We make field sprayers and sell them from a catalogue to farm dealers and spray contractors. Their customers now ask for a battery multirotor drone that sprays plots too wet, steep or small for a tractor.

1. It carries 10 kg of liquid and sprays 3.2 L/min at 3 bar.
2. Full take-off mass is at most 30 kg, the limit of our customers' insurance. Full thrust is at least 1.6 times the full weight, for gusts.
3. It hovers full for at least 7 minutes and lands with a fifth of its charge left. It uses the pack our customers already own: 44.4 V, 16 Ah, 4.3 kg, 212 × 150 × 80 mm plus an end handle. Packs are changed without tools.
4. It travels in van racks 700 × 700 mm and 650 mm high. Propeller blades may overhang and are not counted. One person makes it ready without tools.
5. It works in drifting crop chemicals and light rain. Spills at filling must stay away from the electronics. The suction filter is cleaned in the field without tools.
6. It survives landing full at three times its weight.
7. The pilot needs a forward view, and the craft's outline must show at dusk.
8. We plan 300 a year at a factory cost below €4,500 each. No single tool may cost more than €15,000.
9. We are a light-alloy machining and sheet shop. Mouldings are bought out, and our moulder accepts no wall above 4.5 mm. Two fitters assemble with hand tools.

---

## What 30 kg asks of the rotors

At the mass limit the craft weighs 294 N. Thrust of 1.6 times that is 471 N.

| Choice | Taken | Rejected | Why |
|---|---|---|---|
| Rotors | four, 118 N needed from each | six, 79 N each | six add two motors, controllers and arms; the cost aim decides |
| Arm tube | aluminium 7075 | carbon | carbon of the same section saves about 0.5 kg, but costs more and its wall holds no tapped thread |
| Transport | folding arms | fixed arms | fixed motor axes stand 990 mm apart, too wide for the rack |
| Canopy | vacuum-formed | injection-moulded | a tool for a shell over half a metre long would break the €15,000 limit |

Four rotors cannot ride out the loss of one. I chose them for the price, and the buyer has yet to say whether he takes that risk. The craft then drops, so the flight controller holds it below 10 m and 7 m/s, and stops the other three rotors within 0.5 s. At worst these push the empty craft, 19 kg, 45° upward with 360 N until they stop, and on level ground it comes down 28 m away. The fence therefore stays 40 m from people, the pilot included. Down a slope of 30° the worst push is 30° upward and carries it 47 m, measured level. People below such a plot therefore stay 70 m from the fence, and nobody stands below a steeper one. The stop within 0.5 s has to be tested.

Each rotor is 736 mm across and sits 700 mm from the centre, so neighbouring tips clear by 990 − 736 = 254 mm. The motor drives it directly. At full power a rotor takes 5.3 N m, against a motor peak of 6. Scaled up from the hover, that gives about 120 N; I size the parts for 130. Hovering takes about 3.2 N m at 30 kg, against 3.5 rated, too close to skip a heat test, and 2.9 at the 27 kg I aim for. That is 2.9 × 293 rad/s = 850 W a rotor, or about 90 A from the pack at 85% efficiency. At full power each motor draws 2,500 / 44.4 = 56 A through an 80 A controller.

Thrust goes from the bell cap to the shaft's head, then through a circlip into a 6001 bearing and the motor base. A 6802 above steadies the shaft.

## A wide craft in a narrow rack

Each arm folds 135° about an upright pin, 333 mm from the centre. The folded motor axes then lie 259 mm from the centreline. With 52 mm of hub beyond them, the craft is 623 mm square.

Locked, the hinge carries 130 N × 0.367 m = 48 N m. A side latch sits level with the tube's axis and has only half the 40 mm knuckle as a lever, so it would see 2.4 kN. I use a sleeve round the whole joint instead. It screws onto an M42 × 1.5 thread on one half and draws onto a cone on the other. Thread and cone are about 30 mm apart, so each carries some 1.6 kN. That a hand draws it free of play has to be tested. Eight turns by hand free it.

The tube is 35 × 1.5 mm. It bends most at the outer frame clamp, 549 mm from the thrust: 71,400 N mm / 1,268 mm³ = 56 MPa. At the tapped hole by the hinge, 428 mm from the thrust, 44 MPa about triples to 132. 7075-T6 yields near 500, but fatigue at the hole has to be worked out.

The frame is two 2 mm plates held 40 mm apart by the arm clamps.

## Liquid low, electronics high

A tank above the frame would put the filler over the electronics. So the tank hangs between the legs, with the pack on top of it. The electronics stand 150 mm above the tank, on the upper frame plate. The filler is on a side spout, 208 mm from the centreline; the canopy's own side reaches only about 140 mm.

A lip seal closes the plate to the canopy, and leads pass through sealing grommets. Each speed controller has its own gasketed case on the arm.

The legs are 18 × 1.5 mm tube, leaning 20°. A level landing at three times 30 kg puts 221 N on each foot. The load comes in through the foam sleeves at the skids' ends, 159 mm sideways from the socket's lower edge. So a leg sees at most 221 × 159 / 296 mm³ = 119 MPa, or 237 if only two feet touch. 6061-T6 yields at about 275, but only 240 is guaranteed, so the second case has nothing to spare: the legs must change to 7075-T6.

## A tank that shrinks as it likes

Rotational moulding makes the hollow tank and its spout with a cheap tool, but fixing points can end up nearly 3 mm out over the tray's pattern. The battery tray therefore has 7 mm holes for M4 screws, clamped together with the end stops between flanged inserts and large washers. Four screws at 1,000 N and a friction of 0.15 hold 600 N, or 14 g on the pack, when new; creep in the printed stops lowers it, and by how much has to be measured. Pegs set the end stops on the tray, so the tank's scatter doesn't change the room for the pack.

## Blades that must hold at twice their pull

Three hinged blades swing out by themselves. A blade of about 57 g, centred 0.17 m out, pulls 0.057 × 0.17 × 393² = 1.5 kN at 3,750 rpm; I size its post for 1.6 kN. The post is part of the hub and is held at its top by a tie plate. Even without that plate, twice the load would bend it to 3,200 N × 5.25 mm / 92 mm³ = 183 MPa, about doubled at its 0.5 mm root radius to some 370, still below the yield near 500.

The blade's eye is 7.5 mm thick, too much for our moulder. Moulded in nylon and cored to suit him, it would peak at about 71 MPa, while the damp nylon stays elastic to about 78. A thrown blade can kill, and aircraft propellers are proved at twice their pull, which would mean 142 MPa. So the blades are bought in carbon fibre, solid at the eye, at a higher price. At twice the pull the eye carries 3,000 N / (15.8 × 7.5 mm²) = 25 MPa on average and perhaps four times that at the bore's edge, where a cross-laid laminate bears some 300. The blades still have to be proved at 3 kN.

## Pieces and how they are made

| Pieces | Material | Process and what it asks |
|---|---|---|
| Arm tubes | 7075-T6 | sawn, drilled, slotted |
| Frame plates | 7075-T6 | laser cut; the upper one bent at both ends |
| Hinge halves | 7075-T6 | turned, milled |
| Lock sleeves | 6061-T6 | turned, fluted for grip |
| Arm clamps, leg sockets, controller cases | 6061-T6 | milled |
| Motor mounts | 6063-T6 | one extruded section, sawn and slit |
| Motor bases, bell caps | 6061-T6 | turned, milled |
| Hubs, tie plates | 7075-T6 | milled; laser cut and milled |
| Leg-to-skid clamps | PA6-GF30 | injection moulded, with draft and thin walls |
| Canopy | ABS | vacuum formed, 3° draft |
| Tank | HDPE | rotationally moulded, 3 mm wall |
| Tank neck, outlet | HDPE | turned, spin welded to the tank |
| Tank clamps, battery stops | PA12 | powder printed, no tool |
| Tray, camera bracket, case straps | 5052-H32 | laser cut, bent |
| Lamp lenses | PC | injection moulded |

Carbon-fibre blades, wound stators, magnets, bearings, controllers, pump, nozzles, camera and radios are bought.

## Leads and hose through a fold

Two power leads, a signal lead and a 6 mm hose run inside each arm. They lie in waves in the inner tube, which pay out the 33 mm that folding draws through. Nylon bushes keep them off the hinge's metal.

Liquid passes a basket filter, flow meter, pump and three tees to four nozzles of 0.8 L/min, one hanging under each motor. The pump is rated 5 L/min and 3.5 bar.

## Build and service

1. Screw leg sockets and lower clamps to the bottom plate.
2. Build each arm complete, lay it in its clamps and cap it before the next.
3. Add the upper plate and electronics, then the legs.
4. Fit the tank with its pump, then the skids.
5. Screw on the bench-built propellers, then fit the canopy and the pack.

The pack slides in over a ramp and is held by a buckled strap. The outlet cap unscrews by hand, with the filter in it. With liquid left, that pours crop chemical over the hand; the filter must move into the suction hose, behind a hand valve. Between its bends that hose has only some 49 mm of straight run, too little for both, so a new run has to be worked out, and with it the loss on the pump's suction side.

## Check against the brief

| Need | Verdict |
|---|---|
| 10 kg of liquid | met; the tank holds about 13 L, marked to 10 |
| 3.2 L/min at 3 bar | to be tested; hoses and fittings may lose 0.5 bar |
| 30 kg | to be weighed: I aim for 17 + 10 = 27 kg, but my piece-by-piece estimate is nearer 19 kg empty, so 29 kg; filling past the 10 L mark to the neck would break the limit, so a second level sensor, on the tank's side 5 mm above that mark, blocks take-off from about 10.5 L, or 29.5 kg; the controller accepts its reading only within 2° of level, where it is at most 140 mm × tan 2° × 0.0965 L/mm = 0.47 L out, so at worst it blocks from 10.95 L, or 29.95 kg, with almost nothing to spare: 1 mm of sensor error or a mix denser than water breaks the limit, so the craft must get lighter and the block allow for density |
| Thrust 1.6 times weight | 480 / 265 = 1.81 by calculation, 1.69 at 29 kg, 1.63 at 30 kg; to be tested |
| 7 minutes | 16 Ah × 0.8 / 90 A = 8.5 minutes at 27 kg, about 7.7 at 29 kg, by calculation; pump and electronics take 3 A more, so 7.4, or 7.1 at 30 kg; to be tested |
| Pack fits, tool-free change | met in size, with 213 × 151 mm of room, and strap and plug open by hand; whether the customers' packs have our QS8 plug and bear 225 A must be asked |
| Rack | met: 623 × 623 × 565 mm without blades |
| Made ready without tools | to be tested: strap and plug work by hand, but whether a hand draws the sleeves free of play is unproven |
| Drift, rain, spills | missed for spills until the flow meter, which sits under the spout where they run, is shielded or moved; drift and rain are to be tested, as the bay is splash-tight only |
| Tool-free filter | missed while the tank holds liquid, as the port has no valve; met once it is empty |
| Landing at three times weight | to be tested; by calculation the legs stay below yield on four feet, with nothing to spare on two until they are 7075-T6, and the clamped joints are unproven |
| Forward view, dusk outline | camera and four arm-end lamps fitted; visibility to be tested |
| Cost and tool limits | not costed; parts, tools and hours must be priced before release |
| Two fitters, hand tools | not shown; hinge pins, shafts and clinch studs are pressed in, and whether a hand press will do has to be tried |
| 4.5 mm walls | the blades, 7.5 mm thick at the eye, are bought in carbon fibre instead; the moulder must confirm the mouldings |

Folded arms have no clip and would swing out at whoever lifts the craft. A 3 m webbing strap with a cam buckle therefore comes with it. It is drawn round all four arms before lifting, which takes at most 4 × 623 = 2,492 mm, and stays in the van during flight. With the blades stowed outward, the craft spans about 1.25 m.

The model below doesn't have the arm strap, the 7075-T6 legs, the hand valve, the moved filter, the shielded or moved flow meter, the weight cut and the take-off block's allowance for density yet. They hold up its release.

design.py (build123d, millimetres) builds the pieces and their assembly, and ends with product, the parts list, where each made piece names the folder of its shop programs. Its other words: bodies: what moves as one, the first standing still; joins: how the copies of a body hold; joints: a tree, each at 0 in the pose drawn; stops: copies that meet at the end of a range; cables: drawn only; order: each copy with the way it comes from, and how far; show: about six seconds of the product at work; comes_out: pulls right out; carries: the load of its use; yearly: how many are made in a year; spec: the ratings, loads, sizes and flows of such a product; drives: what moves each axis; tools: tool points with their payload; balances: it walks, flies, swims or balances. Part 1 of 4:

FILE: design.py
"""Four-rotor crop sprayer, 10 litre class. The nose points to -x, the filler to -y."""

import functools
import math

from build123d import *


def sin(degrees):
    return math.sin(math.radians(degrees))


def cos(degrees):
    return math.cos(math.radians(degrees))


def tan(degrees):
    return math.tan(math.radians(degrees))


UP = (Align.CENTER, Align.CENTER, Align.MIN)
DOWN = (Align.CENTER, Align.CENTER, Align.MAX)
CORNERS = ((1, 1), (-1, 1), (-1, -1), (1, -1))
PITCH = {3: 0.5, 4: 0.7, 5: 0.8}
CLEAR = {3: 3.4, 4: 4.5, 5: 5.5}  # clearance holes, ISO 273 medium
LEAD_IN = 0.5
TAP_DEPTH = 7  # of blind M3 threads
BOND = 0.06  # play of a bonded seat
TUBE_BOND = 0.25  # play of a seat on a drawn tube, which is up to 0.12 over size
SQUEEZE = 0.2  # of a rubber piece, on each side
PLUG_SQUEEZE = 0.6  # of a solid rubber plug that closes round leads, on each side

# Layout. Lengths along an arm count from the craft's centre.
ARM_ANGLES = (45, 135, 225, 315)
ARM_Z = 386
MOTOR_R = 700
FOLD_R = 333
CLOCKWISE = (True, False, True, False)  # seen from above
HUB_POSE = (25, 56, 26, 117)  # where the first blade pivot of each rotor points
BLADE_POSE = ((35, 0, -40), (-48, 62, -31), (0, -79, 70), (10, -44, 40))  # each blade's swing from radial

TUBE_D, TUBE_WALL = 35, 1.5
TUBE_ROOT = 62
TUBE_TIP = 752
BAND_FROM, BAND_L, BAND_T = 411, 128, 0.2
LEAD_SLOT_R, LEAD_SLOT = 577, (28, 16)  # under the controller
LEAD_GROMMET_RIM, LEAD_GROMMET_T, LEAD_GROMMET_SKIRT = 2, 2, 7
HOSE_SLOT_R, HOSE_SLOT, HOSE_GROMMET_WALL = 579, (32, 11), 1.5
SIGNAL_D, COAX_D, ARM_LEAD_D, MAIN_LEAD_D = 2.5, 2, 4.5, 7  # the last two are 12 and 8 AWG
ARM_LEADS = [(1.5, 3, ARM_LEAD_D), (1.5, -3, ARM_LEAD_D), (-5, 0, SIGNAL_D), (8.5, 0, SIGNAL_D)]  # in the lead slot: plus, minus, signal, lamp

# Fold hinge, along X from its butting faces
KNUCKLE_D, COLLAR_D, COLLAR_CHAMFER, HINGE_BORE, HINGE_RECESS_D = 40, 38, 0.4, 18, 30
FORK_L, TONGUE_L, HINGE_SOCKET_FROM, HINGE_WEB = 65, 77, 27, 10
LINER_BORE, LINER_FLANGE, LINER_SHORT, LINER_GRIP = 16, (22, 1.5), 0.2, 0.04  # a nylon bush keeps leads and hose off the metal
PIVOT_Y, PIVOT_D, PIVOT_L, PIVOT_PLAY, PIVOT_PRESS = 14, 5, 20, 0.04, 0.02
PIVOT_PILOT, PIVOT_KNOCK_OUT = (4.8, 0.6), 3  # the floor that the pin is pressed onto, and the hole to drive it out by
EAR_R, EAR_ROOT_R, EAR_ROOM_R = 5, 3.2, 8
FORK_GAP, TONGUE_T, FORK_SAW_R = 12, 11.8, 18
FOLD = 135
LOCK_THREAD, LOCK_PITCH = 42, 1.5  # M42 x 1.5
SLEEVE_L, SLEEVE_D, SLEEVE_END_D, SLEEVE_END_L, SLEEVE_LIP = 44, 46, 44.2, 5, 6
SLEEVE_CORD, SLEEVE_GROOVE, SLEEVE_GROOVE_Z = 1.5, (40.5, 2), 41.5  # an O-ring, squeezed by a sixth, keeps it from shaking loose
SLEEVE_THREAD_L, SLEEVE_PLAY, SLEEVE_RELIEF, SLEEVE_NOSE, THREAD_CHAMFER = 12, 0.2, (42.2, 3), 1.5, 0.9
SLEEVE_CONE = 3  # the sleeve draws onto a cone of the tongue, so that thread and cone carry the arm's moment without play
FLUTES, FLUTE_D, FLUTE_DEPTH = 18, 10, 0.8
FORK_SCREW_X, TONGUE_SCREW_X, COLLAR_SCREW_RISE = (-61, -53), (66, 73), 35
BUTTON_HEAD = {3: (5.7, 1.65), 4: (7.6, 2.2), 5: (9.5, 2.75)}  # ISO 7380
SLEEVE_TRAVEL = TONGUE_SCREW_X[0] - BUTTON_HEAD[3][0] / 2 - SLEEVE_L / 2
SLEEVE_TURN = 360 * SLEEVE_THREAD_L / LOCK_PITCH

# Motor mount. A pod's sizes count from the point where the motor's axis meets the arm's.
MOUNT_FROM, MOUNT_TO, MOUNT_D = -38, 46, 41
TABLE_Z, TABLE_W, TABLE_T, TABLE_HOLE = 22, 60, 4, 22
MOUNT_EAR_Z, MOUNT_EAR_W, MOUNT_SLIT, MOUNT_BLEND, MOUNT_CHAMFER = -32, 16, 2, 3, 6
PINCH_X, PINCH_Z = (-28, 0, 28), -26.5
MOUNT_PLAY, MOUNT_LEAD_IN = 0.2, 0.8
CLOCK_X, CLOCK_HOLE = 40, 3.1  # a screw through mount and tube sets the rotor's axis upright
MOTOR_FOOT = 50  # four M4 on a square

# Motor, 8318 size
BASE_D, BASE_TOP, BASE_FLOOR, BASE_RECESS_Z, BASE_RIM, BASE_SPOKE = 97, 36, 24.5, 32, 4, 11
BASE_POCKET_R, BASE_POCKET_CORNER, BASE_CHAMFER = (20, 40), 3.5, 1
DRAIN_D, DRAIN_R, DRAIN_ANGLES = 6, 36, (76, 104, 256, 284)
STATOR_D, STATOR_BORE, STATOR_Z, STATOR_H, STATOR_SHOULDER_D, STATOR_YOKE_D = 83, 32, 36.5, 18, 38, 58
SLOTS, POLES, COIL_OVERHANG, AIR_GAP = 36, 40, 3, 0.5
STATOR_TOP = STATOR_Z + STATOR_H
MAIN_BEARING, TOP_BEARING = (12, 28, 8, 17.1), (15, 24, 5, 17.9)  # 6001 and 6802: bore, outside, width, inner ring
SPACER_D, SPACER_WALL, BEARING_PRESS = 23.8, 1, 0.01
SPACER_FLANGE, SPACER_RELIEF = (27.8, 2), (25.2, 0.5)  # it bears on the 6001's outer ring, clear of the seal
BELL_D, FLUX_WALL, FLUX_CHAMFER, CAP_SPIGOT = 96, 2.5, 0.3, 3
FLUX_TOP = STATOR_TOP + CAP_SPIGOT
CAP_UNDER, CAP_EDGE, CAP_TOP, CAP_FLAT_D, CAP_RECESS_D = 60, 62, 66, 52, 85
VENTS, VENT_W = 12, 12
PROP_BOSS_D, PROP_BOSS_H, PROP_PCD = 24, 4, 35
SHAFT_HEAD_D, SHAFT_HEAD_H, SHAFT_END, SHAFT_PRESS, SHAFT_ROOT_R = 18, 2, 19, 0.04, 0.5
CIRCLIP_GROOVE, CIRCLIP_SLOT, CIRCLIP_T = 11.5, 1.1, 1  # DIN 471 12 x 1
PHASE_SLOT, PHASE_PITCH, PHASE_Z = 18, 5.4, 29.4

# Three-blade folding propeller, 29 inch
# Blades are paired by moment to 0.1 g at their centre, and each bell is balanced with putty in its recess, which is not drawn
PROP_R, BLADE_PIVOT_R, BLADES = 368, 42, 3
HUB_T, HUB_LOBE_R, HUB_RING_R, HUB_RING_H, HUB_POCKET_R, HUB_FLOOR, HUB_BLEND = 10, 10, 27.5, 4, 24, 5, 6
HUB_TOP, HUB_PLAY = CAP_TOP + HUB_T, 0.1
POST_D, POST_H, POST_ROOT_R, POST_CHAMFER, POST_THREAD_L = 10, 11, 0.5, 0.3, 12  # a blade pulls 1.6 kN on a post of the hub
TIE_T, TIE_LOBE_R, TIE_RING, TIE_SEAT = 3, 9, (22, 28), (10.1, 1)  # the posts' tops are screwed into seats of the tie plate
PIVOT_WASHER, SLIP_WASHER_T = (18, 10.5), 1
WAVE_SPRING, WAVE_H, WAVE_T = (15, 10.6), 1.5, 0.6
EYE_R, EYE_BORE, NECK_L, BLADE_DRAFT = 13, 10.2, 12, 1
EYE_T = POST_H - TIE_SEAT[1] - WAVE_H - SLIP_WASHER_T
BLADE_Z = HUB_TOP + WAVE_H + EYE_T / 2
BLADE_SWING = 180 - math.degrees(math.asin((HUB_RING_R + EYE_R) / BLADE_PIVOT_R))
# span from the pivot, leading edge, trailing edge, pitch, thickness
BLADE_ROWS = [(8, 12.5, -12.5, 0, 7.1), (17, 12.5, -12.5, 0, 7.1), (26, 12.5, -12.5, 0, 7.1), (42, 15, -18, 8, 5.8), (60, 20, -28, 16, 4.4), (85, 23, -34, 19, 4.2),
              (130, 22, -33, 16, 4.1), (185, 19, -29, 13, 3.7), (240, 15, -24, 10, 3.2), (285, 11, -20, 9, 2.7), (310, 7, -17, 8, 2.4), (PROP_R - BLADE_PIVOT_R, 0, -13, 8, 2)]
BLADE_CAMBER, ROOT_FULLNESS = 0.035, 0.6

# Speed controller case on top of the arm
CASE_FROM, CASE_TO, CASE_TOP, CASE_WALL, CASE_FLOOR, CASE_CORNER = -152, -49, 34.2, 2.5, 2, 3.5
LID_GASKET_T = 1
LID_Z = CASE_TOP + LID_GASKET_T - SQUEEZE
CASE_POCKET = (-140, -57)
CASE_TONGUE_TO, CASE_SCREW = -38.5, (-42.5, 13)
LID_T, LID_HUMP, LID_HUMP_H, LID_FIN_PITCH, LID_GROOVE = 4, (-152, -118), 5, 6, (3, 2)
LID_FINS, LID_GROOVES, LID_COUNTERBORE = (-112, -62), 5, 7
LID_SCREWS = [(-146, 0), (-53, 13), (-53, -13)]
STRAP_X, STRAP_W, STRAP_T, STRAP_SCREW_Z, STRAP_TOP = -146.5, 10, 1.5, 22.5, 27.5
ESC_FROM, ESC_TO, ESC_W, ESC_Z, ESC_SOCKET_L = -137, -72, 28, 28, 4

# Navigation lamp on the tube's end
LENS_D, LENS_L, LENS_WALL, LENS_STEP_D, LENS_RIBS, LENS_EYE_D, LENS_TAPER = 39, 16, 2, 32, 12, 14, 0.8
LAMP_BOARD_D, BOARD_T, LAMP_PAD_STEP, LAMP_PAD_HOLE = 34, 1.6, 4.2, 0.85

# Drop nozzle
STALK_FLANGE, STALK_FLANGE_T, STALK_SCREWS = (48, 24), 4, (36, 9)
STALK_SCREW_SLOT = 1.5  # one jaw of the motor mount slides under the flange as it is drawn shut
STALK_BOSS_D, STALK_BOSS_Z, STALK_SEAT = 23, -51, 13
STALK_D, STALK_WALL, STALK_SHOWN, STALK_SLOT, STALK_SLOT_Z = 14, 3, 131, (24, 7), -74
STALK_TOP, STALK_L = STALK_BOSS_Z + STALK_SEAT, STALK_SHOWN + 2 * STALK_SEAT
ADAPTER_D, ADAPTER_L, NOZZLE_THREAD, NOZZLE_PITCH, NOZZLE_THREAD_L = 18, 33, 12, 1, 8  # M12 x 1
ADAPTER_Z = STALK_BOSS_Z - STALK_SHOWN - ADAPTER_L
CROSS_SCREW_DEPTH, STALK_PLAY = 6, 0.1
UNION_AT, UNION_SLOPE, UNION_L = (-57, -47), 25, 30

PLATE_T = 2
CLAMP_R, CLAMP_T, CLAMP_W, CLAMP_H, CLAMP_GAP, CLAMP_SCREWS = (72, 146), 10, 56, 20, 1, 46
CAP_SCREWS, CAP_COUNTERBORE = 28, (7.5, 9)
DECK_Z, FLOOR_Z = ARM_Z + CLAMP_H + PLATE_T, ARM_Z - CLAMP_H - PLATE_T  # the frame's upper and lower face
LOBE_R, LOBE_W, PLATE_CORNER = 153, 60, 4
FLOOR_WAIST, FLOOR_END = (52, 121), (116, 40)
# The top plate is the floor of the electronics bay: it follows the canopy's inside, and its ends are bent up under nose and tail
DECK_EDGE = [(306, 34), (140, 97), (138, 120), (120, 138), (64, 123), (0, 125), (-44, 115), (-120, 138), (-138, 120), (-134, 85), (-260, 41)]  # half the outline from above
DECK_KNEES, DECK_WINGS, DECK_SLOPE, DECK_BEND_R = (-188, 160), (74, 159), 30, 12
BAY_SEAL_T, BAY_SEAL_LAP, BAY_SEAL_PRESS = 2, 5, 0.4
WIRE_HOLE_R, GROMMET_HOLE, LOOM_AT = 46, 20, (22, -84)
DECK_LEADS = [(-1, 3, ARM_LEAD_D), (-1, -3, ARM_LEAD_D), (4, 0, SIGNAL_D)]  # in an arm's hole: plus, minus, signal
LOOM_R, LOOM_LEADS = 3, 6
RISER_SLOT_Y, RISER_SLOT = 76, (34, 16)
SPLIT_TEE_Y, TEE_SCREWS, TEE_RUN, TEE_STEM, TEE_LUG, TEE_LIFT, MAIN_TEE_LIFT = 34, (27, 13), 22, 24, 3, 10, 19

# Landing gear
LEG_D, LEG_WALL, LEG_TOP, LEG_LEAN, LEG_SPLAY = 18, 1.5, (55, 105), 20, 30
SKID_D, SKID_WALL, SKID_L, SKID_Z = 20, 1.5, 440, 14
FOAM_D, FOAM_L, FOAM_GRIP = 28, 84, 0.6
LEG_SPAN = (FLOOR_Z - SKID_Z) / cos(LEG_LEAN)
LEG_FOOT = (LEG_TOP[0] + LEG_SPAN * sin(LEG_LEAN) * sin(LEG_SPLAY), LEG_TOP[1] + LEG_SPAN * sin(LEG_LEAN) * cos(LEG_SPLAY))
LEG_RAKE = math.degrees(math.asin(sin(LEG_LEAN) * sin(LEG_SPLAY)))  # from square to the skid
LEG_PLAY = 0.1  # in its socket
TIE_DROP = 90  # down the leg to the tie that holds hose and loom
LEG_CLEAR = 12  # from the skid's axis to the leg's end
SOCKET, SOCKET_H, SOCKET_SHIFT, SOCKET_CORNER = (40, 30), 18, 3, 5
SOCKET_SCREWS, LEG_SCREW_DEPTH = (28, -5), 12
TEE_CLAMP_WALL, TEE_CLAMP_L, TEE_CLAMP_H, TEE_CLAMP_GAP, TEE_CLAMP_BLEND = 3, 32, 38, 1, 1
TEE_EAR_AT, TEE_EAR_R, TEE_EAR_T, TEE_PAD_D = (16, 30), 4.5, 4, 9
TEE_PAD_Z = SKID_D / 2 + TEE_CLAMP_WALL + 1.5
TANK_CLAMP_Z, TANK_CLAMP_D, TANK_CLAMP_H, TANK_EAR_W, TANK_EAR_T = 183, 25, 24, 14, 8
TANK_PINCH_OUT, TANK_PINCH_STEP, TANK_PINCH_W, TANK_PINCH_SLIT = 15.5, 12, 10, 1

# Tank
TANK_WALL, TANK_R, TANK_BLEND = 3, 10, 5
TANK_TOP, TANK_BELT, TANK_BOTTOM = 258, 167, 90
TANK_SIDE = [(-164, TANK_TOP), (-191, TANK_BELT), (-152, TANK_BOTTOM), (72, TANK_BOTTOM), (174, 123), (191, TANK_BELT), (164, TANK_TOP)]
TANK_HALF_W, TANK_CORNER = 140, ((191, 114), (124, 140))
RECESS_X, RECESS_Y, LEDGE_Z = 114, 116, (149, 168)
SPOUT_W, SPOUT_Y, SPOUT_Z, SPOUT_TOP, SPOUT_LEAN = 110, -208, 241, 251, 12
SPOUT_UNDER, SPOUT_BLEND = ((-140, 121), (-263, 188)), 2
STRAP_GROOVE = (34, 4)
NECK_HOLE, NECK_BORE, NECK_D, NECK_PITCH, NECK_FLANGE_D = 84, 76, 90, 4, 98  # filler thread 90 x 4
NECK_RING_H, NECK_FLANGE_H, NECK_H, NECK_RELIEF, TETHER_D = 10, 7, 37, (84, 6), 99
FILLER_D, FILLER_TOP, FILLER_GASKET, GASKET_SQUEEZE = 101, 44, 2.5, 0.5
STRAINER_T, STRAINER_SEAT = 1, 80  # its rim lies sunk, so that the gasket bears on the neck itself
OUTLET_X, OUTLET_D, OUTLET_L, OUTLET_HOLE, OUTLET_BORE, OUTLET_CHAMFER = -70, 38, 32, 28, 22, 3
OUTLET_THREAD, OUTLET_PITCH, OUTLET_NECK_L, OUTLET_FLANGE_H, OUTLET_RELIEF = 30, 2, 20, 6, (27, 3)  # M30 x 2
OUTLET_GASKET, FILTER_RIM_T, OUTLET_CAP_RELIEF = (27.5, 20, 2), 1, (30.2, 3)
OUTLET_CAP_MOUTH, OUTLET_CAP_FLOOR = OUTLET_FLANGE_H + 1, OUTLET_NECK_L + OUTLET_GASKET[2] - 2 * SQUEEZE + FILTER_RIM_T
OUTLET_FLUTES, OUTLET_FLUTE_L = 8, 16
ELBOW_THREAD, ELBOW_PITCH, ELBOW_THREAD_L = 13.157, 1.337, 11  # R 1/4
FILL_TICKS, FILL_TICK = [(176.5, 16), (186.5, 16), (196.5, 16), (207, 40)], 0.6  # height and length for 7 to 10 L, on the rear face; above 10 L is air
# these are melted into blind moulded pockets, so the wall still runs unbroken round them
INSERT_POCKET, INSERT_MELT = {3: 4.8, 4: 5.8, 5: 6.6}, 0.5  # by thread; the knurl is so much larger than its pocket
INSERT_THREAD = {"ledge": 5, "tray": 4, "pump": 4, "radar": 3, "sensor": 4, "front": 4}
INSERT_L, INSERT_HEAD, INSERT_SUMP = 10, 1, 1.5  # its length, how far it stands proud, and the room for melt under it
# The tank's shrinkage scatters, so the screws of tray, pump plate and radar stand in wide holes, between an insert's flange and a large washer
INSERT_FLANGE, INSERT_RECESS_D = {3: 8, 4: 10}, 10.5
TRAY_HOLE, PUMP_PLATE_HOLE = 7, 6.5
LARGE_WASHER, LARGE_WASHER_T = {3: (9, 3.2), 4: (12, 4.3)}, {3: 0.8, 4: 1}  # ISO 7093
LEDGE_BOLT_Y = 126.5
FRONT_INSERTS = (62, (238, 183))
TRAY_SCREWS, TRAY_X = (228, 90), -6
PUMP_AT, PUMP_SCREWS = (25, 14), (64, 60)
PUMP_STUD_D, PUMP_STUD_L = 4, 12  # the pump's feet are held on clinch studs of its plate
PUMP_PLATE_AT, PUMP_PLATE_SCREWS = (PUMP_AT[0], 5), (74, 110)  # the plate's own screws stand clear of the pump
SENSOR_AT, RADAR_AT, RADAR_SCREWS = (-90, 118), (-108, 28), 44
FULL_SENSOR_AT = (0, 212)  # on the +y side; it trips at its middle, 5 mm above the 10 L mark, and blocks take-off
METER_AT, METER_SCREWS, MAIN_TEE_AT = (16, -150), 44, (12, -118)
PUMP_PLATE_T, PUMP_PLATE, PUMP_PLATE_ARM_W = 3, (94, 130), 46
PUMP_PLATE_Z = TANK_BOTTOM - INSERT_HEAD - PUMP_PLATE_T
PUMP_AXIS_Z = PUMP_PLATE_Z - 25

# Battery
BATTERY_L, BATTERY_W, BATTERY_H, BATTERY_CAP_L, BATTERY_STEP, BATTERY_WAIST = 212, 150, 80, 26, 6, 3
TRAY_L, TRAY_T, TRAY_RAIL, TRAY_PLAY, TRAY_RAIL_RAMP, TRAY_WINDOW = 240, 1.5, 10, 0.5, (14, 6), (170, 100)
TRAY_W, BATTERY_Z = BATTERY_W + 2 * TRAY_PLAY + 2 * TRAY_T, TANK_TOP + TRAY_T
STOP_W, STOP_H, STOP_FLAT, STOP_L, STOP_TIP, STOP_NOTCH = 140, 6, 14, 30, (-1.3, -0.3), (16, 3.5)
STOP_PEG_D, STOP_PEG_PLAY, STOP_PEG_CHAMFER, STOP_PEG_X, STOP_PEG_PITCH = 6, 0.6, 0.3, 4.5, 120  # two pegs set each stop on the tray
STOP_X = BATTERY_L / 2 + TRAY_PLAY
BELT_X, BELT_W, BELT_T = -35, 20, 1.2

# Canopy
CANOPY_RIM_Z, CANOPY_WALL, CANOPY_DRAFT, CANOPY_CREASE_R = 367, 2, 3, 7
CANOPY_PLAN, CANOPY_WAIST_R = [(-263, 51), (24, 146), (311, 46)], 110  # half the outline at the rim
CANOPY_RIDGE, CANOPY_RIDGE_R = [(-280, 493), (-152, 535), (30, 566), (240, 512), (330, 533)], (60, 20, 30)
CANOPY_CHEEK = [(-150, 60, 563), (30, 60, 563), (30, 137, 400)]
CANOPY_SHOULDER = [(64, 66, 549), (240, 55, 511), (157, 90, 479)]
TUNNEL, TUNNEL_END, TUNNEL_NOSE_R, TUNNEL_BLEND = [(95, 67), (194, 28)], 191.5, 7, 14  # along the arm, radius
NOTCH_W, NOTCH_DEPTH, TRIM_R = 39, 12, 10
CHIN_LINE = [(-270, 449), (-160, 390), (-160, CANOPY_RIM_Z - 20)]  # the nose's lower edge
TAIL_LINE = [(315, 494), (166, 404), (156, CANOPY_RIM_Z - 20)]
WINDOW, WINDOW_Z, WINDOW_R = (70, 36), 472, 9
WINDOW_SEAL, WINDOW_SEAL_PRESS, WINDOW_SEAL_GRIP = (76, 41, 8), 1.5, 0.6
BLOCK_X, BLOCK, BLOCK_HOLE, BLOCK_REBATE, BLOCK_LEAN = (-215, 215), (20, 26, 14), 19, (12, 3), 6.6

# Electronics
PDB, PDB_CHAMFER, PDB_SCREWS, PDB_LIFT, PDB_WIRE_HOLE = (146, 134), 14, (136, 94), 12, GROMMET_HOLE
PDB_Z = DECK_Z + PDB_LIFT
PDB_TOP = PDB_Z + BOARD_T
MOTOR_SOCKET_R = 78
XT60, XT30 = (15.6, 8, 7.2, 4.5), (10.2, 5.2, 5, 1.8)  # length, width, pin pitch, pin hole
AUX_SOCKETS = ((22, -58), (22, 58))  # pump, power module
MAIN_PADS, MAIN_PAD_HOLE = (58, 11), 4.5
PLUG_GRIP = 0.04
CONTROLLER, PAD_T, PORT_PITCH, PORT = (68, 44, 15), 2, (10, 30), (7, 4, 3)
PMU_AT, RECEIVER_AT, MODULE = (106, 42), (-106, -42), (46, 30, 13)
MAST_X, MAST_H, MAST_STUD = -110, 66, 8
AERIALS, AERIAL_H, AERIAL_FOOT = [(-22, -86), (-22, 86)], 76, (10, 12)
MAIN_SOCKET_X, QS8, MAIN_SOCKET_SCREWS = 136, (32, 16, 16), 46
MAIN_SOCKET_H, MAIN_SOCKET_DROP, MAIN_SOCKET_FLANGE, MAIN_PLUG_L = 10, 12, 3, 24
CAMERA, CAMERA_X, CAMERA_LAMPS = (28, 68, 34), -253, 46
BRACKET_W, BRACKET_T, BRACKET_FOOT, BRACKET_WEB_X, BRACKET_SCREWS = 40, 2, -146, -176, 26
BRACKET_SHELF, BRACKET_TIP = WINDOW_Z - CAMERA[2] / 2 - DECK_Z - BRACKET_T / 2, CAMERA_X + 4
BRACKET_SCREW_X = (-156, CAMERA_X + CAMERA[0] / 2)


# ---------------------------------------------------------------- canopy


def facet(points, side):
    """The plane through three points of the canopy's left (-1) or right (1) side, facing out."""
    a, b, c = (Vector(x, side * y, z) for x, y, z in points)
    normal = (b - a).cross(c - a).normalized()
    return Plane(a, z_dir=normal if normal.Z > 0 else -normal)


def arch(radius, depth):
    """A round arch whose legs splay by the canopy's draft."""
    y, z = radius * cos(CANOPY_DRAFT), radius * sin(CANOPY_DRAFT)
    foot = y + (depth + z) * tan(CANOPY_DRAFT)
    with BuildSketch() as outline:
        with BuildLine():
            ThreePointArc((-y, z), (0, radius), (y, z))
            Polyline((y, z), (foot, -depth), (-foot, -depth), (-y, z))
        make_face()
    return outline.sketch


@functools.cache
def canopy_body(inset, floor):
    """The canopy's solid shape, inset from its outer face and carried down to floor."""
    (root, wide), (tip, narrow) = TUNNEL
    with BuildPart() as tunnel:
        for along, radius in TUNNEL:
            with BuildSketch(Plane((along, 0, ARM_Z), (0, 1, 0), (1, 0, 0))):
                add(arch(radius - inset * math.hypot(1, (wide - narrow) / (tip - root)), ARM_Z - floor))
        loft(ruled=True)
        split(bisect_by=Plane((TUNNEL_END - inset, 0, ARM_Z), z_dir=(cos(CANOPY_DRAFT), 0, sin(CANOPY_DRAFT))), keep=Keep.BOTTOM)
        fillet([e for e in tunnel.faces().sort_by(Axis.X)[-1].edges() if e.center().Z > floor + 1], TUNNEL_NOSE_R - inset)
    below = floor - 20
    with BuildPart() as body:  # a sharp core, which grows by the creases' radius
        with BuildSketch(Plane.XY.offset(below)) as plan:
            Polygon(*[(x, -y) for x, y in CANOPY_PLAN], *CANOPY_PLAN[::-1], align=None)
            offset(amount=(CANOPY_RIM_Z - below) * tan(CANOPY_DRAFT) - CANOPY_CREASE_R, kind=Kind.INTERSECTION)
            fillet(plan.vertices().group_by(Axis.X)[1], CANOPY_WAIST_R)
        extrude(amount=max(z for _, z in CANOPY_RIDGE) - below, taper=CANOPY_DRAFT)
        with BuildSketch(Plane.XZ) as side:
            Polygon((CANOPY_RIDGE[0][0], 0), (CANOPY_RIDGE[-1][0], 0), *CANOPY_RIDGE[::-1], align=None)
            offset(amount=-CANOPY_CREASE_R, kind=Kind.INTERSECTION)
            for (x, _), radius in zip(CANOPY_RIDGE[1:-1], CANOPY_RIDGE_R):
                fillet([v for v in side.vertices() if abs(v.X - x) < CANOPY_CREASE_R], radius)
        extrude(amount=200, both=True, mode=Mode.INTERSECT)
        for points in (CANOPY_CHEEK, CANOPY_SHOULDER):
            for hand in (-1, 1):
                split(bisect_by=facet(points, hand).offset(-CANOPY_CREASE_R), keep=Keep.BOTTOM)
        offset(amount=CANOPY_CREASE_R - inset)
        split(bisect_by=Plane.XY.offset(floor))
        with Locations(*[Rot(0, 0, a) for a in ARM_ANGLES]):
            add(tunnel.part)
        fillet([e for e in body.edges(Select.NEW) if e.center().Z > floor + 1], TUNNEL_BLEND + inset)
    return body.part


def wing(x):
    """On the top plate's upper face, at the knee of the bent-up end that x lies on; z is square to that end."""
    return Pos(DECK_KNEES[x > 0], 0, DECK_Z) * Rot(0, -math.copysign(DECK_SLOPE, x), 0)


def block_place(x, side):
    """Where a bent-up end of the top plate would meet the canopy's inner wall; y points at the wall."""
    (x0, y0), (x1, y1) = CANOPY_PLAN[:2] if x < 0 else CANOPY_PLAN[1:]
    out, up = Vector(y0 - y1, x1 - x0).normalized(), Plane(wing(x)).z_dir
    z = DECK_Z + abs(x - DECK_KNEES[x > 0]) * tan(DECK_SLOPE)
    inward = (z - CANOPY_RIM_Z) * tan(CANOPY_DRAFT) + CANOPY_WALL / cos(CANOPY_DRAFT) + BOND
    y = y0 + (y1 - y0) * (x - x0) / (x1 - x0) - inward / out.Y
    return Location(Plane((x, side * y, z), x_dir=Vector(out.X, side * out.Y, tan(CANOPY_DRAFT)).cross(up), z_dir=up))


def canopy_trim():
    """What is trimmed away under nose and tail, seen from the side."""
    with BuildSketch(Plane.XZ) as trim:
        for line in (CHIN_LINE, TAIL_LINE):
            points = [*line, (line[0][0], line[-1][1])]
            Polygon(*(points if line[0][0] > 0 else points[::-1]), align=None)
            fillet(trim.vertices().sort_by_distance(line[1])[0], TRIM_R)
    return trim.sketch


def make_canopy():
    with BuildPart() as canopy:
        add(canopy_body(0, CANOPY_RIM_Z))
        add(canopy_body(CANOPY_WALL, CANOPY_RIM_Z - 10), mode=Mode.SUBTRACT)
        extrude(canopy_trim(), amount=TUNNEL_END, both=True, mode=Mode.SUBTRACT)
        for a in ARM_ANGLES:  # notches that drop over the arms
            with BuildSketch(Plane(Rot(0, 0, a) * Plane.YZ.offset(TUNNEL_END - NOTCH_DEPTH).location)):
                with Locations((0, ARM_Z - NOTCH_W)):
                    SlotCenterToCenter(2 * NOTCH_W, NOTCH_W, rotation=90)
            extrude(amount=2 * NOTCH_DEPTH, mode=Mode.SUBTRACT)
        with BuildSketch(Plane.YZ.offset(CAMERA_X + 2)):
            with Locations((0, WINDOW_Z)):
                RectangleRounded(*WINDOW, WINDOW_R)
        extrude(amount=-15, mode=Mode.SUBTRACT)
    return canopy.part


def make_canopy_block():  # screwed to the top plate first, which places it, and then glued to the canopy's wall at y = 0
    (length, depth, height), (over, clear) = BLOCK, BLOCK_REBATE
    with BuildPart() as block:
        with BuildSketch(Plane.YZ):
            Polygon((-depth, 0), (-over, 0), (-over, clear), (clear * tan(BLOCK_LEAN), clear), (height * tan(BLOCK_LEAN), height), (-depth, height), align=None)
        extrude(amount=length / 2, both=True)
        chamfer(block.edges().filter_by(Axis.Z).group_by(Axis.Y)[0], 3)
        with Locations((0, -BLOCK_HOLE, 0)):
            Cylinder(2, height, align=UP, mode=Mode.SUBTRACT)  # heat-set insert M3
    return block.part


def window_seal_outline():
    with BuildSketch() as outline:
        RectangleRounded(*WINDOW_SEAL[:2], WINDOW_R + 2)
        RectangleRounded(CAMERA[1] - WINDOW_SEAL_GRIP, CAMERA[2] - WINDOW_SEAL_GRIP, WINDOW_R - 1, mode=Mode.SUBTRACT)
    return outline.sketch


def make_window_seal():  # round the camera's nose
    with BuildPart() as seal:
        extrude(window_seal_outline(), amount=WINDOW_SEAL[2])
    return seal.part


# ---------------------------------------------------------------- tank

NECK_PLACE = Pos(0, SPOUT_Y, SPOUT_Z) * Rot(SPOUT_LEAN, 0, 0)


@functools.cache
def tank_body(inset):
    """The tank's solid shape, inset from its outer face."""
    (nose_x, nose_y), (side_x, side_y) = TANK_CORNER
    (root_y, root_z), (tip_y, tip_z) = SPOUT_UNDER
    with BuildPart() as spout:
        with BuildSketch(Plane.XY.offset(TANK_BOTTOM + TANK_R)):
            with Locations((0, SPOUT_Y)):
                Circle(SPOUT_W / 2 - TANK_R)
                Rectangle(SPOUT_W - 2 * TANK_R, -SPOUT_Y - RECESS_Y + 2 * TANK_R, align=(Align.CENTER, Align.MIN))
        extrude(amount=SPOUT_TOP - TANK_BOTTOM - 2 * TANK_R)
        split(bisect_by=Plane(NECK_PLACE).offset(-TANK_R), keep=Keep.BOTTOM)
        split(bisect_by=Plane((0, root_y, root_z), z_dir=(0, tip_z - root_z, root_y - tip_y)).offset(TANK_R))
        offset(amount=TANK_R - inset)
    with BuildPart() as recess:  # room for the legs, above and below the ledge
        for z, align in zip((LEDGE_Z[0] + inset, LEDGE_Z[1] - inset), (Align.MAX, Align.MIN)):
            with Locations((0, RECESS_Y - inset, z)):
                Box(2 * (RECESS_X + inset), 60, 120, align=(Align.CENTER, Align.MIN, align))
        fillet(recess.edges(), TANK_BLEND + inset)
        mirror(about=Plane.XZ)
    with BuildPart() as body:  # a sharp core, which grows by the edges' radius
        with BuildSketch(Plane.XZ):
            Polygon(*TANK_SIDE, align=None)
            offset(amount=-TANK_R, kind=Kind.INTERSECTION)
        extrude(amount=TANK_HALF_W - TANK_R, both=True)
        for sx, sy in CORNERS:
            corner = Plane((sx * nose_x, sy * nose_y, 0), z_dir=(sx * (side_y - nose_y), sy * (nose_x - side_x), 0))
            split(bisect_by=corner.offset(-TANK_R), keep=Keep.BOTTOM)
        offset(amount=TANK_R - inset)
        add(recess.part, mode=Mode.SUBTRACT)
        fillet(body.edges(Select.NEW), TANK_BLEND - inset)
        with BuildSketch(Plane.XZ):  # the battery strap runs in this groove
            with Locations((BELT_X, TANK_TOP - STRAP_GROOVE[1] - inset)):
                Trapezoid(STRAP_GROOVE[0] + 40 + inset, 12, 30, rotation=180, align=(Align.CENTER, Align.MAX))
        extrude(amount=TANK_HALF_W, both=True, mode=Mode.SUBTRACT)
        add(spout.part)
        if inset:  # inside, the melt rounds the seam between spout and ledge
            fillet([e for e in body.edges(Select.NEW) if abs(abs(e.center().X) - SPOUT_W / 2 + inset) < 0.01 and LEDGE_Z[0] < e.center().Z < LEDGE_Z[1]], SPOUT_BLEND)
    return body.part


def tank_inserts():
    """Each insert's place (z out of the wall), by use; those of the tray lie flush."""
    (top_x, top_z), (belt_x, belt_z) = TANK_SIDE[:2]
    lean = math.degrees(math.atan2(top_x - belt_x, top_z - belt_z))
    under = Rot(180, 0, 0)
    return {
        "ledge": [Pos(sx * leg_at(TANK_CLAMP_Z).X, sy * LEDGE_BOLT_Y, LEDGE_Z[1]) for sx, sy in CORNERS],
        "tray": [Pos(TRAY_X + sx * TRAY_SCREWS[0] / 2, sy * TRAY_SCREWS[1] / 2, TANK_TOP - INSERT_HEAD) for sx, sy in CORNERS],
        "pump": [Pos(x, y, TANK_BOTTOM) * under for x, y in grid(PUMP_PLATE_SCREWS, PUMP_PLATE_AT)],
        "radar": [Pos(RADAR_AT[0], RADAR_AT[1] + s * RADAR_SCREWS / 2, TANK_BOTTOM) * under for s in (1, -1)],
        "sensor": [Pos(SENSOR_AT[0], -RECESS_Y, SENSOR_AT[1]) * Rot(90, 0, 0), Pos(FULL_SENSOR_AT[0], RECESS_Y, FULL_SENSOR_AT[1]) * Rot(-90, 0, 0)],
        "front": [Pos(belt_x + (z - belt_z) * tan(lean), s * FRONT_INSERTS[0] / 2, z) * Rot(0, lean - 90, 0) for z in FRONT_INSERTS[1] for s in (1, -1)],
    }


def insert_seats(cover):
    """The room that the inserts' pockets take behind the tank's face, with so much plastic over them."""
    seats = []
    for use, places in tank_inserts().items():
        with BuildPart() as seat:
            with Locations((0, 0, INSERT_HEAD)):
                Cylinder(INSERT_POCKET[INSERT_THREAD[use]] / 2 + cover, INSERT_L + INSERT_SUMP + cover, align=DOWN)
            if cover:
                fillet(seat.edges().sort_by(Axis.Z)[0], cover)
            if use == "tray":  # the flange lies sunk
                with BuildPart() as recess:
                    with Locations((0, 0, INSERT_HEAD)):
                        Cylinder(INSERT_RECESS_D / 2 + cover, INSERT_HEAD + cover, align=DOWN)
                    if cover:
                        fillet(recess.edges().sort_by(Axis.Z)[0], cover)
        seats += [place * seat.part for place in places]
    return seats


def tank_face(inset):
    """The shape that the mould gives, or with an inset the room inside its wall."""
    (belt_x, belt_z), (top_x, top_z) = TANK_SIDE[-2:]
    lean = math.degrees(math.atan2(belt_x - top_x, top_z - belt_z))
    with BuildPart() as shape:
        add(tank_body(inset))
        for z, length in FILL_TICKS:
            with Locations((belt_x - (z - belt_z) * tan(lean) - inset * cos(lean), 0, z - inset * sin(lean))):
                Box(2 * FILL_TICK, length, TANK_WALL, align=UP, mode=Mode.SUBTRACT)
        add(insert_seats(inset), mode=Mode.SUBTRACT)
    return shape.part


def make_tank():
    with BuildPart() as tank:
        add(tank_face(0))
        add(tank_face(TANK_WALL), mode=Mode.SUBTRACT)
        with Locations(NECK_PLACE):
            Cylinder(NECK_HOLE / 2, 3 * TANK_WALL, mode=Mode.SUBTRACT)
        with Locations((OUTLET_X, 0, TANK_BOTTOM)):
            Cylinder(OUTLET_HOLE / 2, 3 * TANK_WALL, mode=Mode.SUBTRACT)
    return tank.part


def leg_at(z):
    """The point at height z on the axis of the leg at +x, +y."""
    run = (FLOOR_Z - z) * tan(LEG_LEAN)
    return Vector(LEG_TOP[0] + run * sin(LEG_SPLAY), LEG_TOP[1] + run * cos(LEG_SPLAY), z)


def make_filler_neck():  # spin welded into the spout; z = 0 on the tank's wall
    with BuildPart() as neck:
        Cylinder(NECK_HOLE / 2, 2 * TANK_WALL, align=DOWN)
        chamfer(neck.edges().sort_by(Axis.Z)[0], 2 * LEAD_IN)
        Cylinder(NECK_D / 2, NECK_H, align=UP)
        chamfer(neck.edges().sort_by(Axis.Z)[-1], NECK_PITCH / 2)
        with Locations((0, 0, NECK_RING_H)):
            Cylinder(NECK_FLANGE_D / 2, NECK_FLANGE_H, align=UP)
        with Locations((0, 0, NECK_RING_H + NECK_FLANGE_H)):  # the thread's relief
            Cylinder(NECK_D / 2, NECK_RELIEF[1], align=UP, mode=Mode.SUBTRACT)
            Cylinder(NECK_RELIEF[0] / 2, NECK_RELIEF[1], align=UP)
        Cylinder(NECK_BORE / 2, 3 * NECK_H, mode=Mode.SUBTRACT)
        with Locations((0, 0, NECK_H)):
            Cylinder(STRAINER_SEAT / 2, STRAINER_T, align=DOWN, mode=Mode.SUBTRACT)
    return neck.part


def make_outlet():  # spin welded into the floor; z = 0 on the tank's wall, z points down
    with BuildPart() as outlet:
        Cylinder(OUTLET_THREAD / 2, OUTLET_NECK_L, align=UP)
        chamfer(outlet.edges().sort_by(Axis.Z)[-1], OUTLET_PITCH / 2)
        Cylinder(OUTLET_D / 2, OUTLET_FLANGE_H, align=UP)
        with Locations((0, 0, OUTLET_FLANGE_H)):  # the thread's relief
            Cylinder(OUTLET_THREAD / 2, OUTLET_RELIEF[1], align=UP, mode=Mode.SUBTRACT)
            Cylinder(OUTLET_RELIEF[0] / 2, OUTLET_RELIEF[1], align=UP)
        Cylinder(OUTLET_HOLE / 2, TANK_WALL, align=DOWN)
        chamfer(outlet.edges().sort_by(Axis.Z)[0], LEAD_IN)
        Hole(OUTLET_BORE / 2)
    return outlet.part


def make_outlet_cap():  # comes off by hand with elbow and filter, to drain the tank; in the outlet's coordinates
    with BuildPart() as cap:
        with Locations((0, 0, OUTLET_CAP_MOUTH)):
            Cylinder(OUTLET_D / 2, OUTLET_L - OUTLET_CAP_MOUTH, align=UP)
        chamfer(cap.edges().sort_by(Axis.Z)[-1], OUTLET_CHAMFER)
        with Locations((0, 0, OUTLET_CAP_FLOOR)):
            Cylinder(OUTLET_THREAD / 2, OUTLET_CAP_FLOOR, align=DOWN, mode=Mode.SUBTRACT)
            Cylinder(OUTLET_CAP_RELIEF[0] / 2, OUTLET_CAP_RELIEF[1], align=DOWN, mode=Mode.SUBTRACT)
        Cylinder(ELBOW_THREAD / 2, OUTLET_L, align=UP, mode=Mode.SUBTRACT)  # G 1/4
        with Locations((0, 0, OUTLET_L)), PolarLocations((OUTLET_D + FLUTE_D) / 2 - FLUTE_DEPTH, OUTLET_FLUTES):
            Cylinder(FLUTE_D / 2, OUTLET_FLUTE_L, align=DOWN, mode=Mode.SUBTRACT)
    return cap.part


def leg_tilt(hand):
    """Turns Z onto the axis of the leg at +y and +x (hand 1) or -x (hand -1)."""
    return Rot(0, 0, -hand * LEG_SPLAY) * Rot(LEG_LEAN, 0, 0) * Rot(0, 0, hand * LEG_SPLAY)


def make_tank_clamp_a():  # about the axis of the leg at +x, +y
    along = leg_tilt(1)
    reach, under = leg_at(TANK_CLAMP_Z).Y - LEDGE_BOLT_Y, LEDGE_Z[1] + INSERT_HEAD - TANK_CLAMP_Z
    with BuildPart() as clamp:
        with BuildSketch(Plane(along)):
            Circle(TANK_CLAMP_D / 2)
            RectangleRounded(TANK_PINCH_W, TANK_PINCH_OUT + 4.5, 1.5, align=(Align.CENTER, Align.MIN))
        extrude(amount=TANK_CLAMP_H / 2, both=True)
        with BuildSketch(Plane.XY.offset(under)):
            with Locations((0, -reach)):
                Circle(TANK_EAR_W / 2)
                Rectangle(TANK_EAR_W, reach, align=(Align.CENTER, Align.MIN))
        extrude(amount=TANK_EAR_T)
        with BuildSketch(Plane.YZ):  # gusset
            Polygon((7 - reach, under), (-LEG_D / 2, under), (-LEG_D / 2, TANK_CLAMP_H / 4), (7 - reach, under + TANK_EAR_T), align=None)
        extrude(amount=TANK_EAR_W / 4, both=True)
        with Locations(along):
            Cylinder(LEG_D / 2, 3 * TANK_CLAMP_H, mode=Mode.SUBTRACT)
            Box(TANK_PINCH_SLIT, TANK_CLAMP_D, 3 * TANK_CLAMP_H, align=(Align.CENTER, Align.MIN, Align.CENTER), mode=Mode.SUBTRACT)
            with Locations(*[Pos(0, TANK_PINCH_OUT, s * TANK_PINCH_STEP / 2) * Rot(0, 90, 0) for s in (1, -1)]):
                Cylinder(CLEAR[3] / 2, TANK_PINCH_W, mode=Mode.SUBTRACT)
        with Locations((0, -reach, under)):
            Cylinder(CLEAR[5] / 2, TANK_EAR_T, align=UP, mode=Mode.SUBTRACT)
    return clamp.part


def make_tank_clamp_b():
    return mirror(make_tank_clamp_a(), about=Plane.YZ)


def grid(size, at=(0, 0)):
    """The corners of a rectangle of holes."""
    return [(at[0] + sx * size[0] / 2, at[1] + sy * size[1] / 2) for sx, sy in CORNERS]


PUMP_HOLES = grid(PUMP_SCREWS, PUMP_AT)
METER_HOLES = [(METER_AT[0], METER_AT[1] + s * METER_SCREWS / 2) for s in (1, -1)]
MAIN_TEE_HOLES = [(MAIN_TEE_AT[0] + s * TEE_SCREWS[0] / 2, MAIN_TEE_AT[1] + TEE_SCREWS[1]) for s in (1, -1)]


def pump_plate_outline():
    with BuildSketch() as outline:
        with Locations(PUMP_PLATE_AT):
            Rectangle(*PUMP_PLATE)
        with Locations((METER_AT[0], PUMP_AT[1])):
            Rectangle(PUMP_PLATE_ARM_W, PUMP_AT[1] - METER_AT[1], align=(Align.CENTER, Align.MAX))
        with Locations(METER_AT):
            Trapezoid(PUMP_PLATE_ARM_W, METER_SCREWS / 2 + 6, 62, rotation=180, align=(Align.CENTER, Align.MIN))
        fillet(outline.vertices(), PLATE_CORNER)
        with Locations(PUMP_AT):
            RectangleRounded(PUMP_SCREWS[0] - 20, PUMP_SCREWS[1] - 16, 6, mode=Mode.SUBTRACT)
        with Locations(*grid(PUMP_PLATE_SCREWS, PUMP_PLATE_AT)):
            Circle(PUMP_PLATE_HOLE / 2, mode=Mode.SUBTRACT)
    return outline.sketch


def make_pump_plate():
    with BuildPart() as plate:
        extrude(pump_plate_outline(), amount=PUMP_PLATE_T)
        with Locations(*METER_HOLES, *MAIN_TEE_HOLES):
            Hole(1.5)  # M3
        with Locations(*PUMP_HOLES):
            Hole(PUMP_STUD_D / 2)  # clinch stud M4
    return plate.part


def bent_strip(points, thickness, width):
    """A strip bent at right angles along points of its middle, in the XZ plane; the inner radius is one thickness."""
    with BuildPart() as strip:
        with BuildSketch(Plane.XZ):
            with BuildLine():
                FilletPolyline(*points, radius=1.5 * thickness)
            trace(line_width=thickness)
        extrude(amount=width / 2, both=True)
    return strip.part


def tray_openings():
    with BuildSketch() as openings:
        RectangleRounded(*TRAY_WINDOW[::-1], 12)
        with Locations(*grid(TRAY_SCREWS[::-1])):
            Circle(TRAY_HOLE / 2)
        with GridLocations(STOP_PEG_PITCH, 2 * (STOP_X + STOP_PEG_X), 2, 2):
            Circle((STOP_PEG_D + STOP_PEG_PLAY) / 2)
    return openings.sketch


def make_battery_tray():  # a channel along Y, which holds the pack's end caps sideways
    half, mid, (run, fall) = TRAY_W / 2 - TRAY_T / 2, TRAY_T / 2, TRAY_RAIL_RAMP
    with BuildPart() as tray:
        add(bent_strip([(-half, TRAY_RAIL), (-half, mid), (half, mid), (half, TRAY_RAIL)], TRAY_T, TRAY_L))
        extrude(tray_openings(), amount=TRAY_T, mode=Mode.SUBTRACT)
        with BuildSketch(Plane.YZ):  # the rails' ends are ramps
            with Locations((TRAY_L / 2, TRAY_RAIL), (-TRAY_L / 2, TRAY_RAIL)):
                Polygon((run, 0), (0, fall), (-run, 0), (0, -fall), align=None)
        extrude(amount=TRAY_W, both=True, mode=Mode.SUBTRACT)
    return tray.part


def make_battery_stop():  # the pack slides up its ramp and drops in behind the square face at x = 0
    under, tip = STOP_TIP
    with BuildPart() as stop:
        with BuildSketch(Plane.XZ):
            Polygon((0, 0), (STOP_FLAT, 0), (STOP_FLAT, under), (STOP_L, under), (STOP_L, tip), (STOP_FLAT, STOP_H), (0, STOP_H), align=None)
        extrude(amount=STOP_W / 2, both=True)
        with Locations(*[(TRAY_SCREWS[0] / 2 - STOP_X, s * TRAY_SCREWS[1] / 2, STOP_H) for s in (1, -1)]):
            Box(2 * STOP_L, *STOP_NOTCH, align=DOWN, mode=Mode.SUBTRACT)  # washer and head lie under the pack's way
            Hole(TRAY_HOLE / 2)
        with BuildSketch():
            with Locations((STOP_PEG_X, 0)), GridLocations(0, STOP_PEG_PITCH, 1, 2):
                Circle(STOP_PEG_D / 2)
        extrude(amount=under)
        chamfer(stop.edges().filter_by(GeomType.CIRCLE).group_by(Axis.Z)[0], STOP_PEG_CHAMFER)
    return stop.part


# ---------------------------------------------------------------- centre frame


def polar(radius, angle, aside=0):
    """The point at radius along a direction, and aside to its left."""
    return (radius * cos(angle) - aside * sin(angle), radius * sin(angle) + aside * cos(angle))


def socket_place(sx, sy):
    """On the frame's underside at the top of a leg; y points the way the leg splays."""
    turn = math.degrees(math.atan2(sy * cos(LEG_SPLAY), sx * sin(LEG_SPLAY))) - 90
    return Pos(sx * LEG_TOP[0], sy * LEG_TOP[1], FLOOR_Z) * Rot(0, 0, turn)


CLAMP_HOLES = [polar(r, a, s * CLAMP_SCREWS / 2) for a in ARM_ANGLES for r in CLAMP_R for s in (1, -1)]
CAP_HOLES = [polar(r, a, s * CAP_SCREWS / 2) for a in ARM_ANGLES for r in CLAMP_R for s in (1, -1)]

SOCKET_HOLES = [tuple((socket_place(*c) * Pos(s * SOCKET_SCREWS[0] / 2, SOCKET_SCREWS[1])).position)[:2] for c in CORNERS for s in (1, -1)]
SPLIT_TEE_HOLES = grid((TEE_SCREWS[0], 2 * (SPLIT_TEE_Y + TEE_SCREWS[1])))
WIRE_HOLES = [polar(WIRE_HOLE_R, a) for a in ARM_ANGLES]
MAIN_SOCKET_HOLES = [(MAIN_SOCKET_X, s * MAIN_SOCKET_SCREWS / 2) for s in (1, -1)]
BRACKET_HOLES = [[(x, s * BRACKET_SCREWS / 2) for s in (1, -1)] for x in BRACKET_SCREW_X]
BLOCK_PLACES = [block_place(x, side) for x in BLOCK_X for side in (1, -1)]
BLOCK_HOLES = [place * Pos(0, -BLOCK_HOLE) for place in BLOCK_PLACES]
DECK_HOLES = [*grid(PDB_SCREWS), *MAIN_SOCKET_HOLES, *BRACKET_HOLES[0]]


def plate_outline(half):
    """A frame plate from the corners of its +y half."""
    with BuildSketch() as outline:
        Polygon(*half, *[(x, -y) for x, y in half[::-1]], align=None)
        fillet(outline.vertices(), PLATE_CORNER)
    return outline.sketch


def bottom_plate_outline():
    """Four lobes under the arms, joined by a waist and two ends."""
    quarter = [FLOOR_END, polar(LOBE_R, 45, -LOBE_W / 2), polar(LOBE_R, 45, LOBE_W / 2), FLOOR_WAIST]
    with BuildSketch() as outline:
        add(plate_outline([*quarter, *[(-x, y) for x, y in quarter[::-1]]]))
        with Locations(*CLAMP_HOLES):
            Circle(CLEAR[4] / 2, mode=Mode.SUBTRACT)
        with Locations(LOOM_AT):
            Circle(GROMMET_HOLE / 2, mode=Mode.SUBTRACT)
        with Locations(*SOCKET_HOLES):
            Circle(CLEAR[5] / 2, mode=Mode.SUBTRACT)
        with Locations((0, RISER_SLOT_Y), (0, -RISER_SLOT_Y)):
            SlotOverall(*RISER_SLOT, rotation=90, mode=Mode.SUBTRACT)
        with Locations(*SPLIT_TEE_HOLES, *[polar(CLAMP_R[0], a) for a in ARM_ANGLES]):
            Circle(CLEAR[3] / 2, mode=Mode.SUBTRACT)
    return outline.sketch


def make_bottom_plate():
    with BuildPart() as plate:
        extrude(bottom_plate_outline(), amount=PLATE_T)
    return plate.part


def top_plate_outline():
    """Seen from above."""
    with BuildSketch() as outline:
        add(plate_outline(DECK_EDGE))
        with Locations(*WIRE_HOLES, LOOM_AT):
            Circle(GROMMET_HOLE / 2, mode=Mode.SUBTRACT)
        with Locations(*DECK_HOLES):
            Circle(CLEAR[3] / 2, mode=Mode.SUBTRACT)
        with Locations(*CAP_HOLES, (MAST_X, 0), *AERIALS):
            Circle(CLEAR[4] / 2, mode=Mode.SUBTRACT)
        with Locations((MAIN_SOCKET_X, 0)):
            RectangleRounded(QS8[1] + 2, QS8[0] + 2, 1, mode=Mode.SUBTRACT)
    return outline.sketch


def deck_layer(rise, thickness, longer=0):
    """A sheet that follows the top plate's bends, its middle so far above the plate's upper face."""
    knees = [(x - math.copysign(1, x) * rise * tan(DECK_SLOPE / 2), DECK_Z + rise) for x in DECK_KNEES]
    tips = [(wing(x) * Pos(math.copysign(length + longer, x), 0, rise)).position for x, length in zip(DECK_KNEES, DECK_WINGS)]
    with BuildPart() as layer:
        with BuildSketch(Plane.XZ):
            with BuildLine():
                FilletPolyline((tips[0].X, tips[0].Z), *knees, (tips[1].X, tips[1].Z), radius=DECK_BEND_R - rise)
            trace(line_width=thickness)
        extrude(amount=TUNNEL_END, both=True)
    return layer.part


def make_top_plate():
    with BuildPart() as plate:
        add(deck_layer(-PLATE_T / 2, PLATE_T))
        extrude(top_plate_outline(), amount=2 * DECK_Z, mode=Mode.INTERSECT)
        with Locations(*BLOCK_HOLES):
            Cylinder(CLEAR[3] / 2, 3 * PLATE_T, mode=Mode.SUBTRACT)
    return plate.part


def make_bay_seal():  # a strip stuck round the top plate's rim; its free edge presses on the canopy
    with BuildSketch() as bare:
        Polygon(*DECK_EDGE, *[(x, -y) for x, y in DECK_EDGE[::-1]], align=None)
        offset(amount=-BAY_SEAL_LAP, kind=Kind.INTERSECTION)
        for x, length in zip(DECK_KNEES, DECK_WINGS):
            split(bisect_by=Plane((x + math.copysign(length * cos(DECK_SLOPE) - BAY_SEAL_LAP, x), 0, 0), z_dir=(-x, 0, 0)))
    with BuildPart() as seal:
        add(deck_layer(BAY_SEAL_T / 2, BAY_SEAL_T, 2 * BAY_SEAL_LAP))
        add(canopy_body(CANOPY_WALL - BAY_SEAL_PRESS, CANOPY_RIM_Z), mode=Mode.INTERSECT)
        extrude(bare.sketch, amount=2 * DECK_Z, mode=Mode.SUBTRACT)
    return seal.part


def arm_clamp_outline():
    with BuildSketch() as outline:
        with Locations((0, CLAMP_GAP / 2)):
            Rectangle(CLAMP_W, CLAMP_H - CLAMP_GAP / 2, align=(Align.CENTER, Align.MIN))
        Circle(TUBE_D / 2, mode=Mode.SUBTRACT)
        chamfer(outline.vertices(), LEAD_IN)
    return outline.sketch


def make_arm_clamp():  # the lower half, screwed to the bottom plate; about the tube's axis Z
    with BuildPart() as clamp:
        extrude(arm_clamp_outline(), amount=CLAMP_T / 2, both=True)
        with Locations(Plane.XZ.offset(-CLAMP_H)):
            with GridLocations(CLAMP_SCREWS, 0, 2, 1):
                Hole(2)  # M4
            Hole(CLEAR[3] / 2)
    return clamp.part


def make_clamp_cap():  # the upper half, which carries the top plate
    with BuildPart() as cap:
        extrude(arm_clamp_outline(), amount=CLAMP_T / 2, both=True)
        with Locations(Pos(0, CLAMP_H, 0) * Rot(-90, 0, 0)):
            with GridLocations(CLAMP_SCREWS, 0, 2, 1):
                CounterBoreHole(CLEAR[4] / 2, CAP_COUNTERBORE[0] / 2, CAP_COUNTERBORE[1])
            with GridLocations(CAP_SCREWS, 0, 2, 1):
                Hole(2)  # M4
    return cap.part


def make_camera_bracket():
    with BuildPart() as bracket:
        add(bent_strip([(BRACKET_FOOT, BRACKET_T / 2), (BRACKET_WEB_X, BRACKET_T / 2), (BRACKET_WEB_X, BRACKET_SHELF), (BRACKET_TIP, BRACKET_SHELF)], BRACKET_T, BRACKET_W))
        with Locations(*BRACKET_HOLES[0], *BRACKET_HOLES[1]):
            Hole(CLEAR[3] / 2)
    return bracket.part


def socket_pins():
    """The distribution board's power sockets: kind, middle, the angle of the row of pins."""
    return [(XT60, polar(MOTOR_SOCKET_R, a), a + 90) for a in ARM_ANGLES] + [(XT30, at, 0) for at in AUX_SOCKETS]


def distribution_board_outline():
    with BuildSketch() as outline:
        Rectangle(*PDB)
        chamfer(outline.vertices(), PDB_CHAMFER)
        with Locations(*WIRE_HOLES):
            Circle(PDB_WIRE_HOLE / 2, mode=Mode.SUBTRACT)
    return outline.sketch


def make_distribution_board():
    with BuildPart() as board:
        extrude(distribution_board_outline(), amount=BOARD_T)
        with Locations(*grid(PDB_SCREWS)):
            Hole(1.6)
        with Locations(*[(MAIN_PADS[0], s * MAIN_PADS[1]) for s in (1, -1)]):
            Hole(MAIN_PAD_HOLE / 2)
        for kind, at, angle in socket_pins():
            with Locations(Pos(*at) * Rot(0, 0, angle)), GridLocations(kind[2], 0, 2, 1):
                Hole(kind[3] / 2)
    return board.part


# ---------------------------------------------------------------- landing gear


def tube(outside, wall, length):
    with BuildPart() as stock:
        Cylinder(outside / 2, length, align=UP)
        Hole(outside / 2 - wall)
    return stock.part


def make_leg_socket():
    with BuildPart() as socket:
        with BuildSketch():
            with Locations((0, SOCKET_SHIFT)):
                RectangleRounded(*SOCKET, SOCKET_CORNER)
        extrude(amount=-SOCKET_H)
        with Locations(Rot(LEG_LEAN, 0, 0)):
            Cylinder((LEG_D + LEG_PLAY) / 2, 4 * SOCKET_H, mode=Mode.SUBTRACT)
        with Locations(*[(s * SOCKET_SCREWS[0] / 2, SOCKET_SCREWS[1]) for s in (1, -1)]):
            Hole(2.5)  # M5
        with Locations(Pos(0, LEG_SCREW_DEPTH * tan(LEG_LEAN), -LEG_SCREW_DEPTH) * Rot(0, 90, 0)):
            Cylinder(CLEAR[4] / 2, SOCKET[0], align=UP, mode=Mode.SUBTRACT)
            Cylinder(2, SOCKET[0], align=DOWN, mode=Mode.SUBTRACT)  # M4
    return socket.part


def make_leg():  # hangs down Z from its mitred top
    with BuildPart() as leg:
        with Locations((0, 0, LEG_CLEAR - LEG_SPAN)):
            add(tube(LEG_D, LEG_WALL, LEG_SPAN))
        split(bisect_by=Plane(Rot(-LEG_LEAN, 0, 0)), keep=Keep.BOTTOM)
        with Locations(Pos(0, 0, -LEG_SCREW_DEPTH / cos(LEG_LEAN)) * Rot(0, 90, 0)):
            Hole(CLEAR[4] / 2)
    return leg.part


def make_skid():
    with BuildPart() as skid:
        with Locations(Pos(-SKID_L / 2, 0, 0) * Rot(0, 90, 0)):
            add(tube(SKID_D, SKID_WALL, SKID_L))
        with Locations((LEG_FOOT[0], 0), (-LEG_FOOT[0], 0)):
            Hole(CLEAR[3] / 2)
    return skid.part


def make_skid_sleeve():
    return tube(FOAM_D, (FOAM_D - SKID_D + FOAM_GRIP) / 2, FOAM_L)


TEE_LEG = Rot(0, 0, -LEG_RAKE)  # turns Y onto the leg's axis
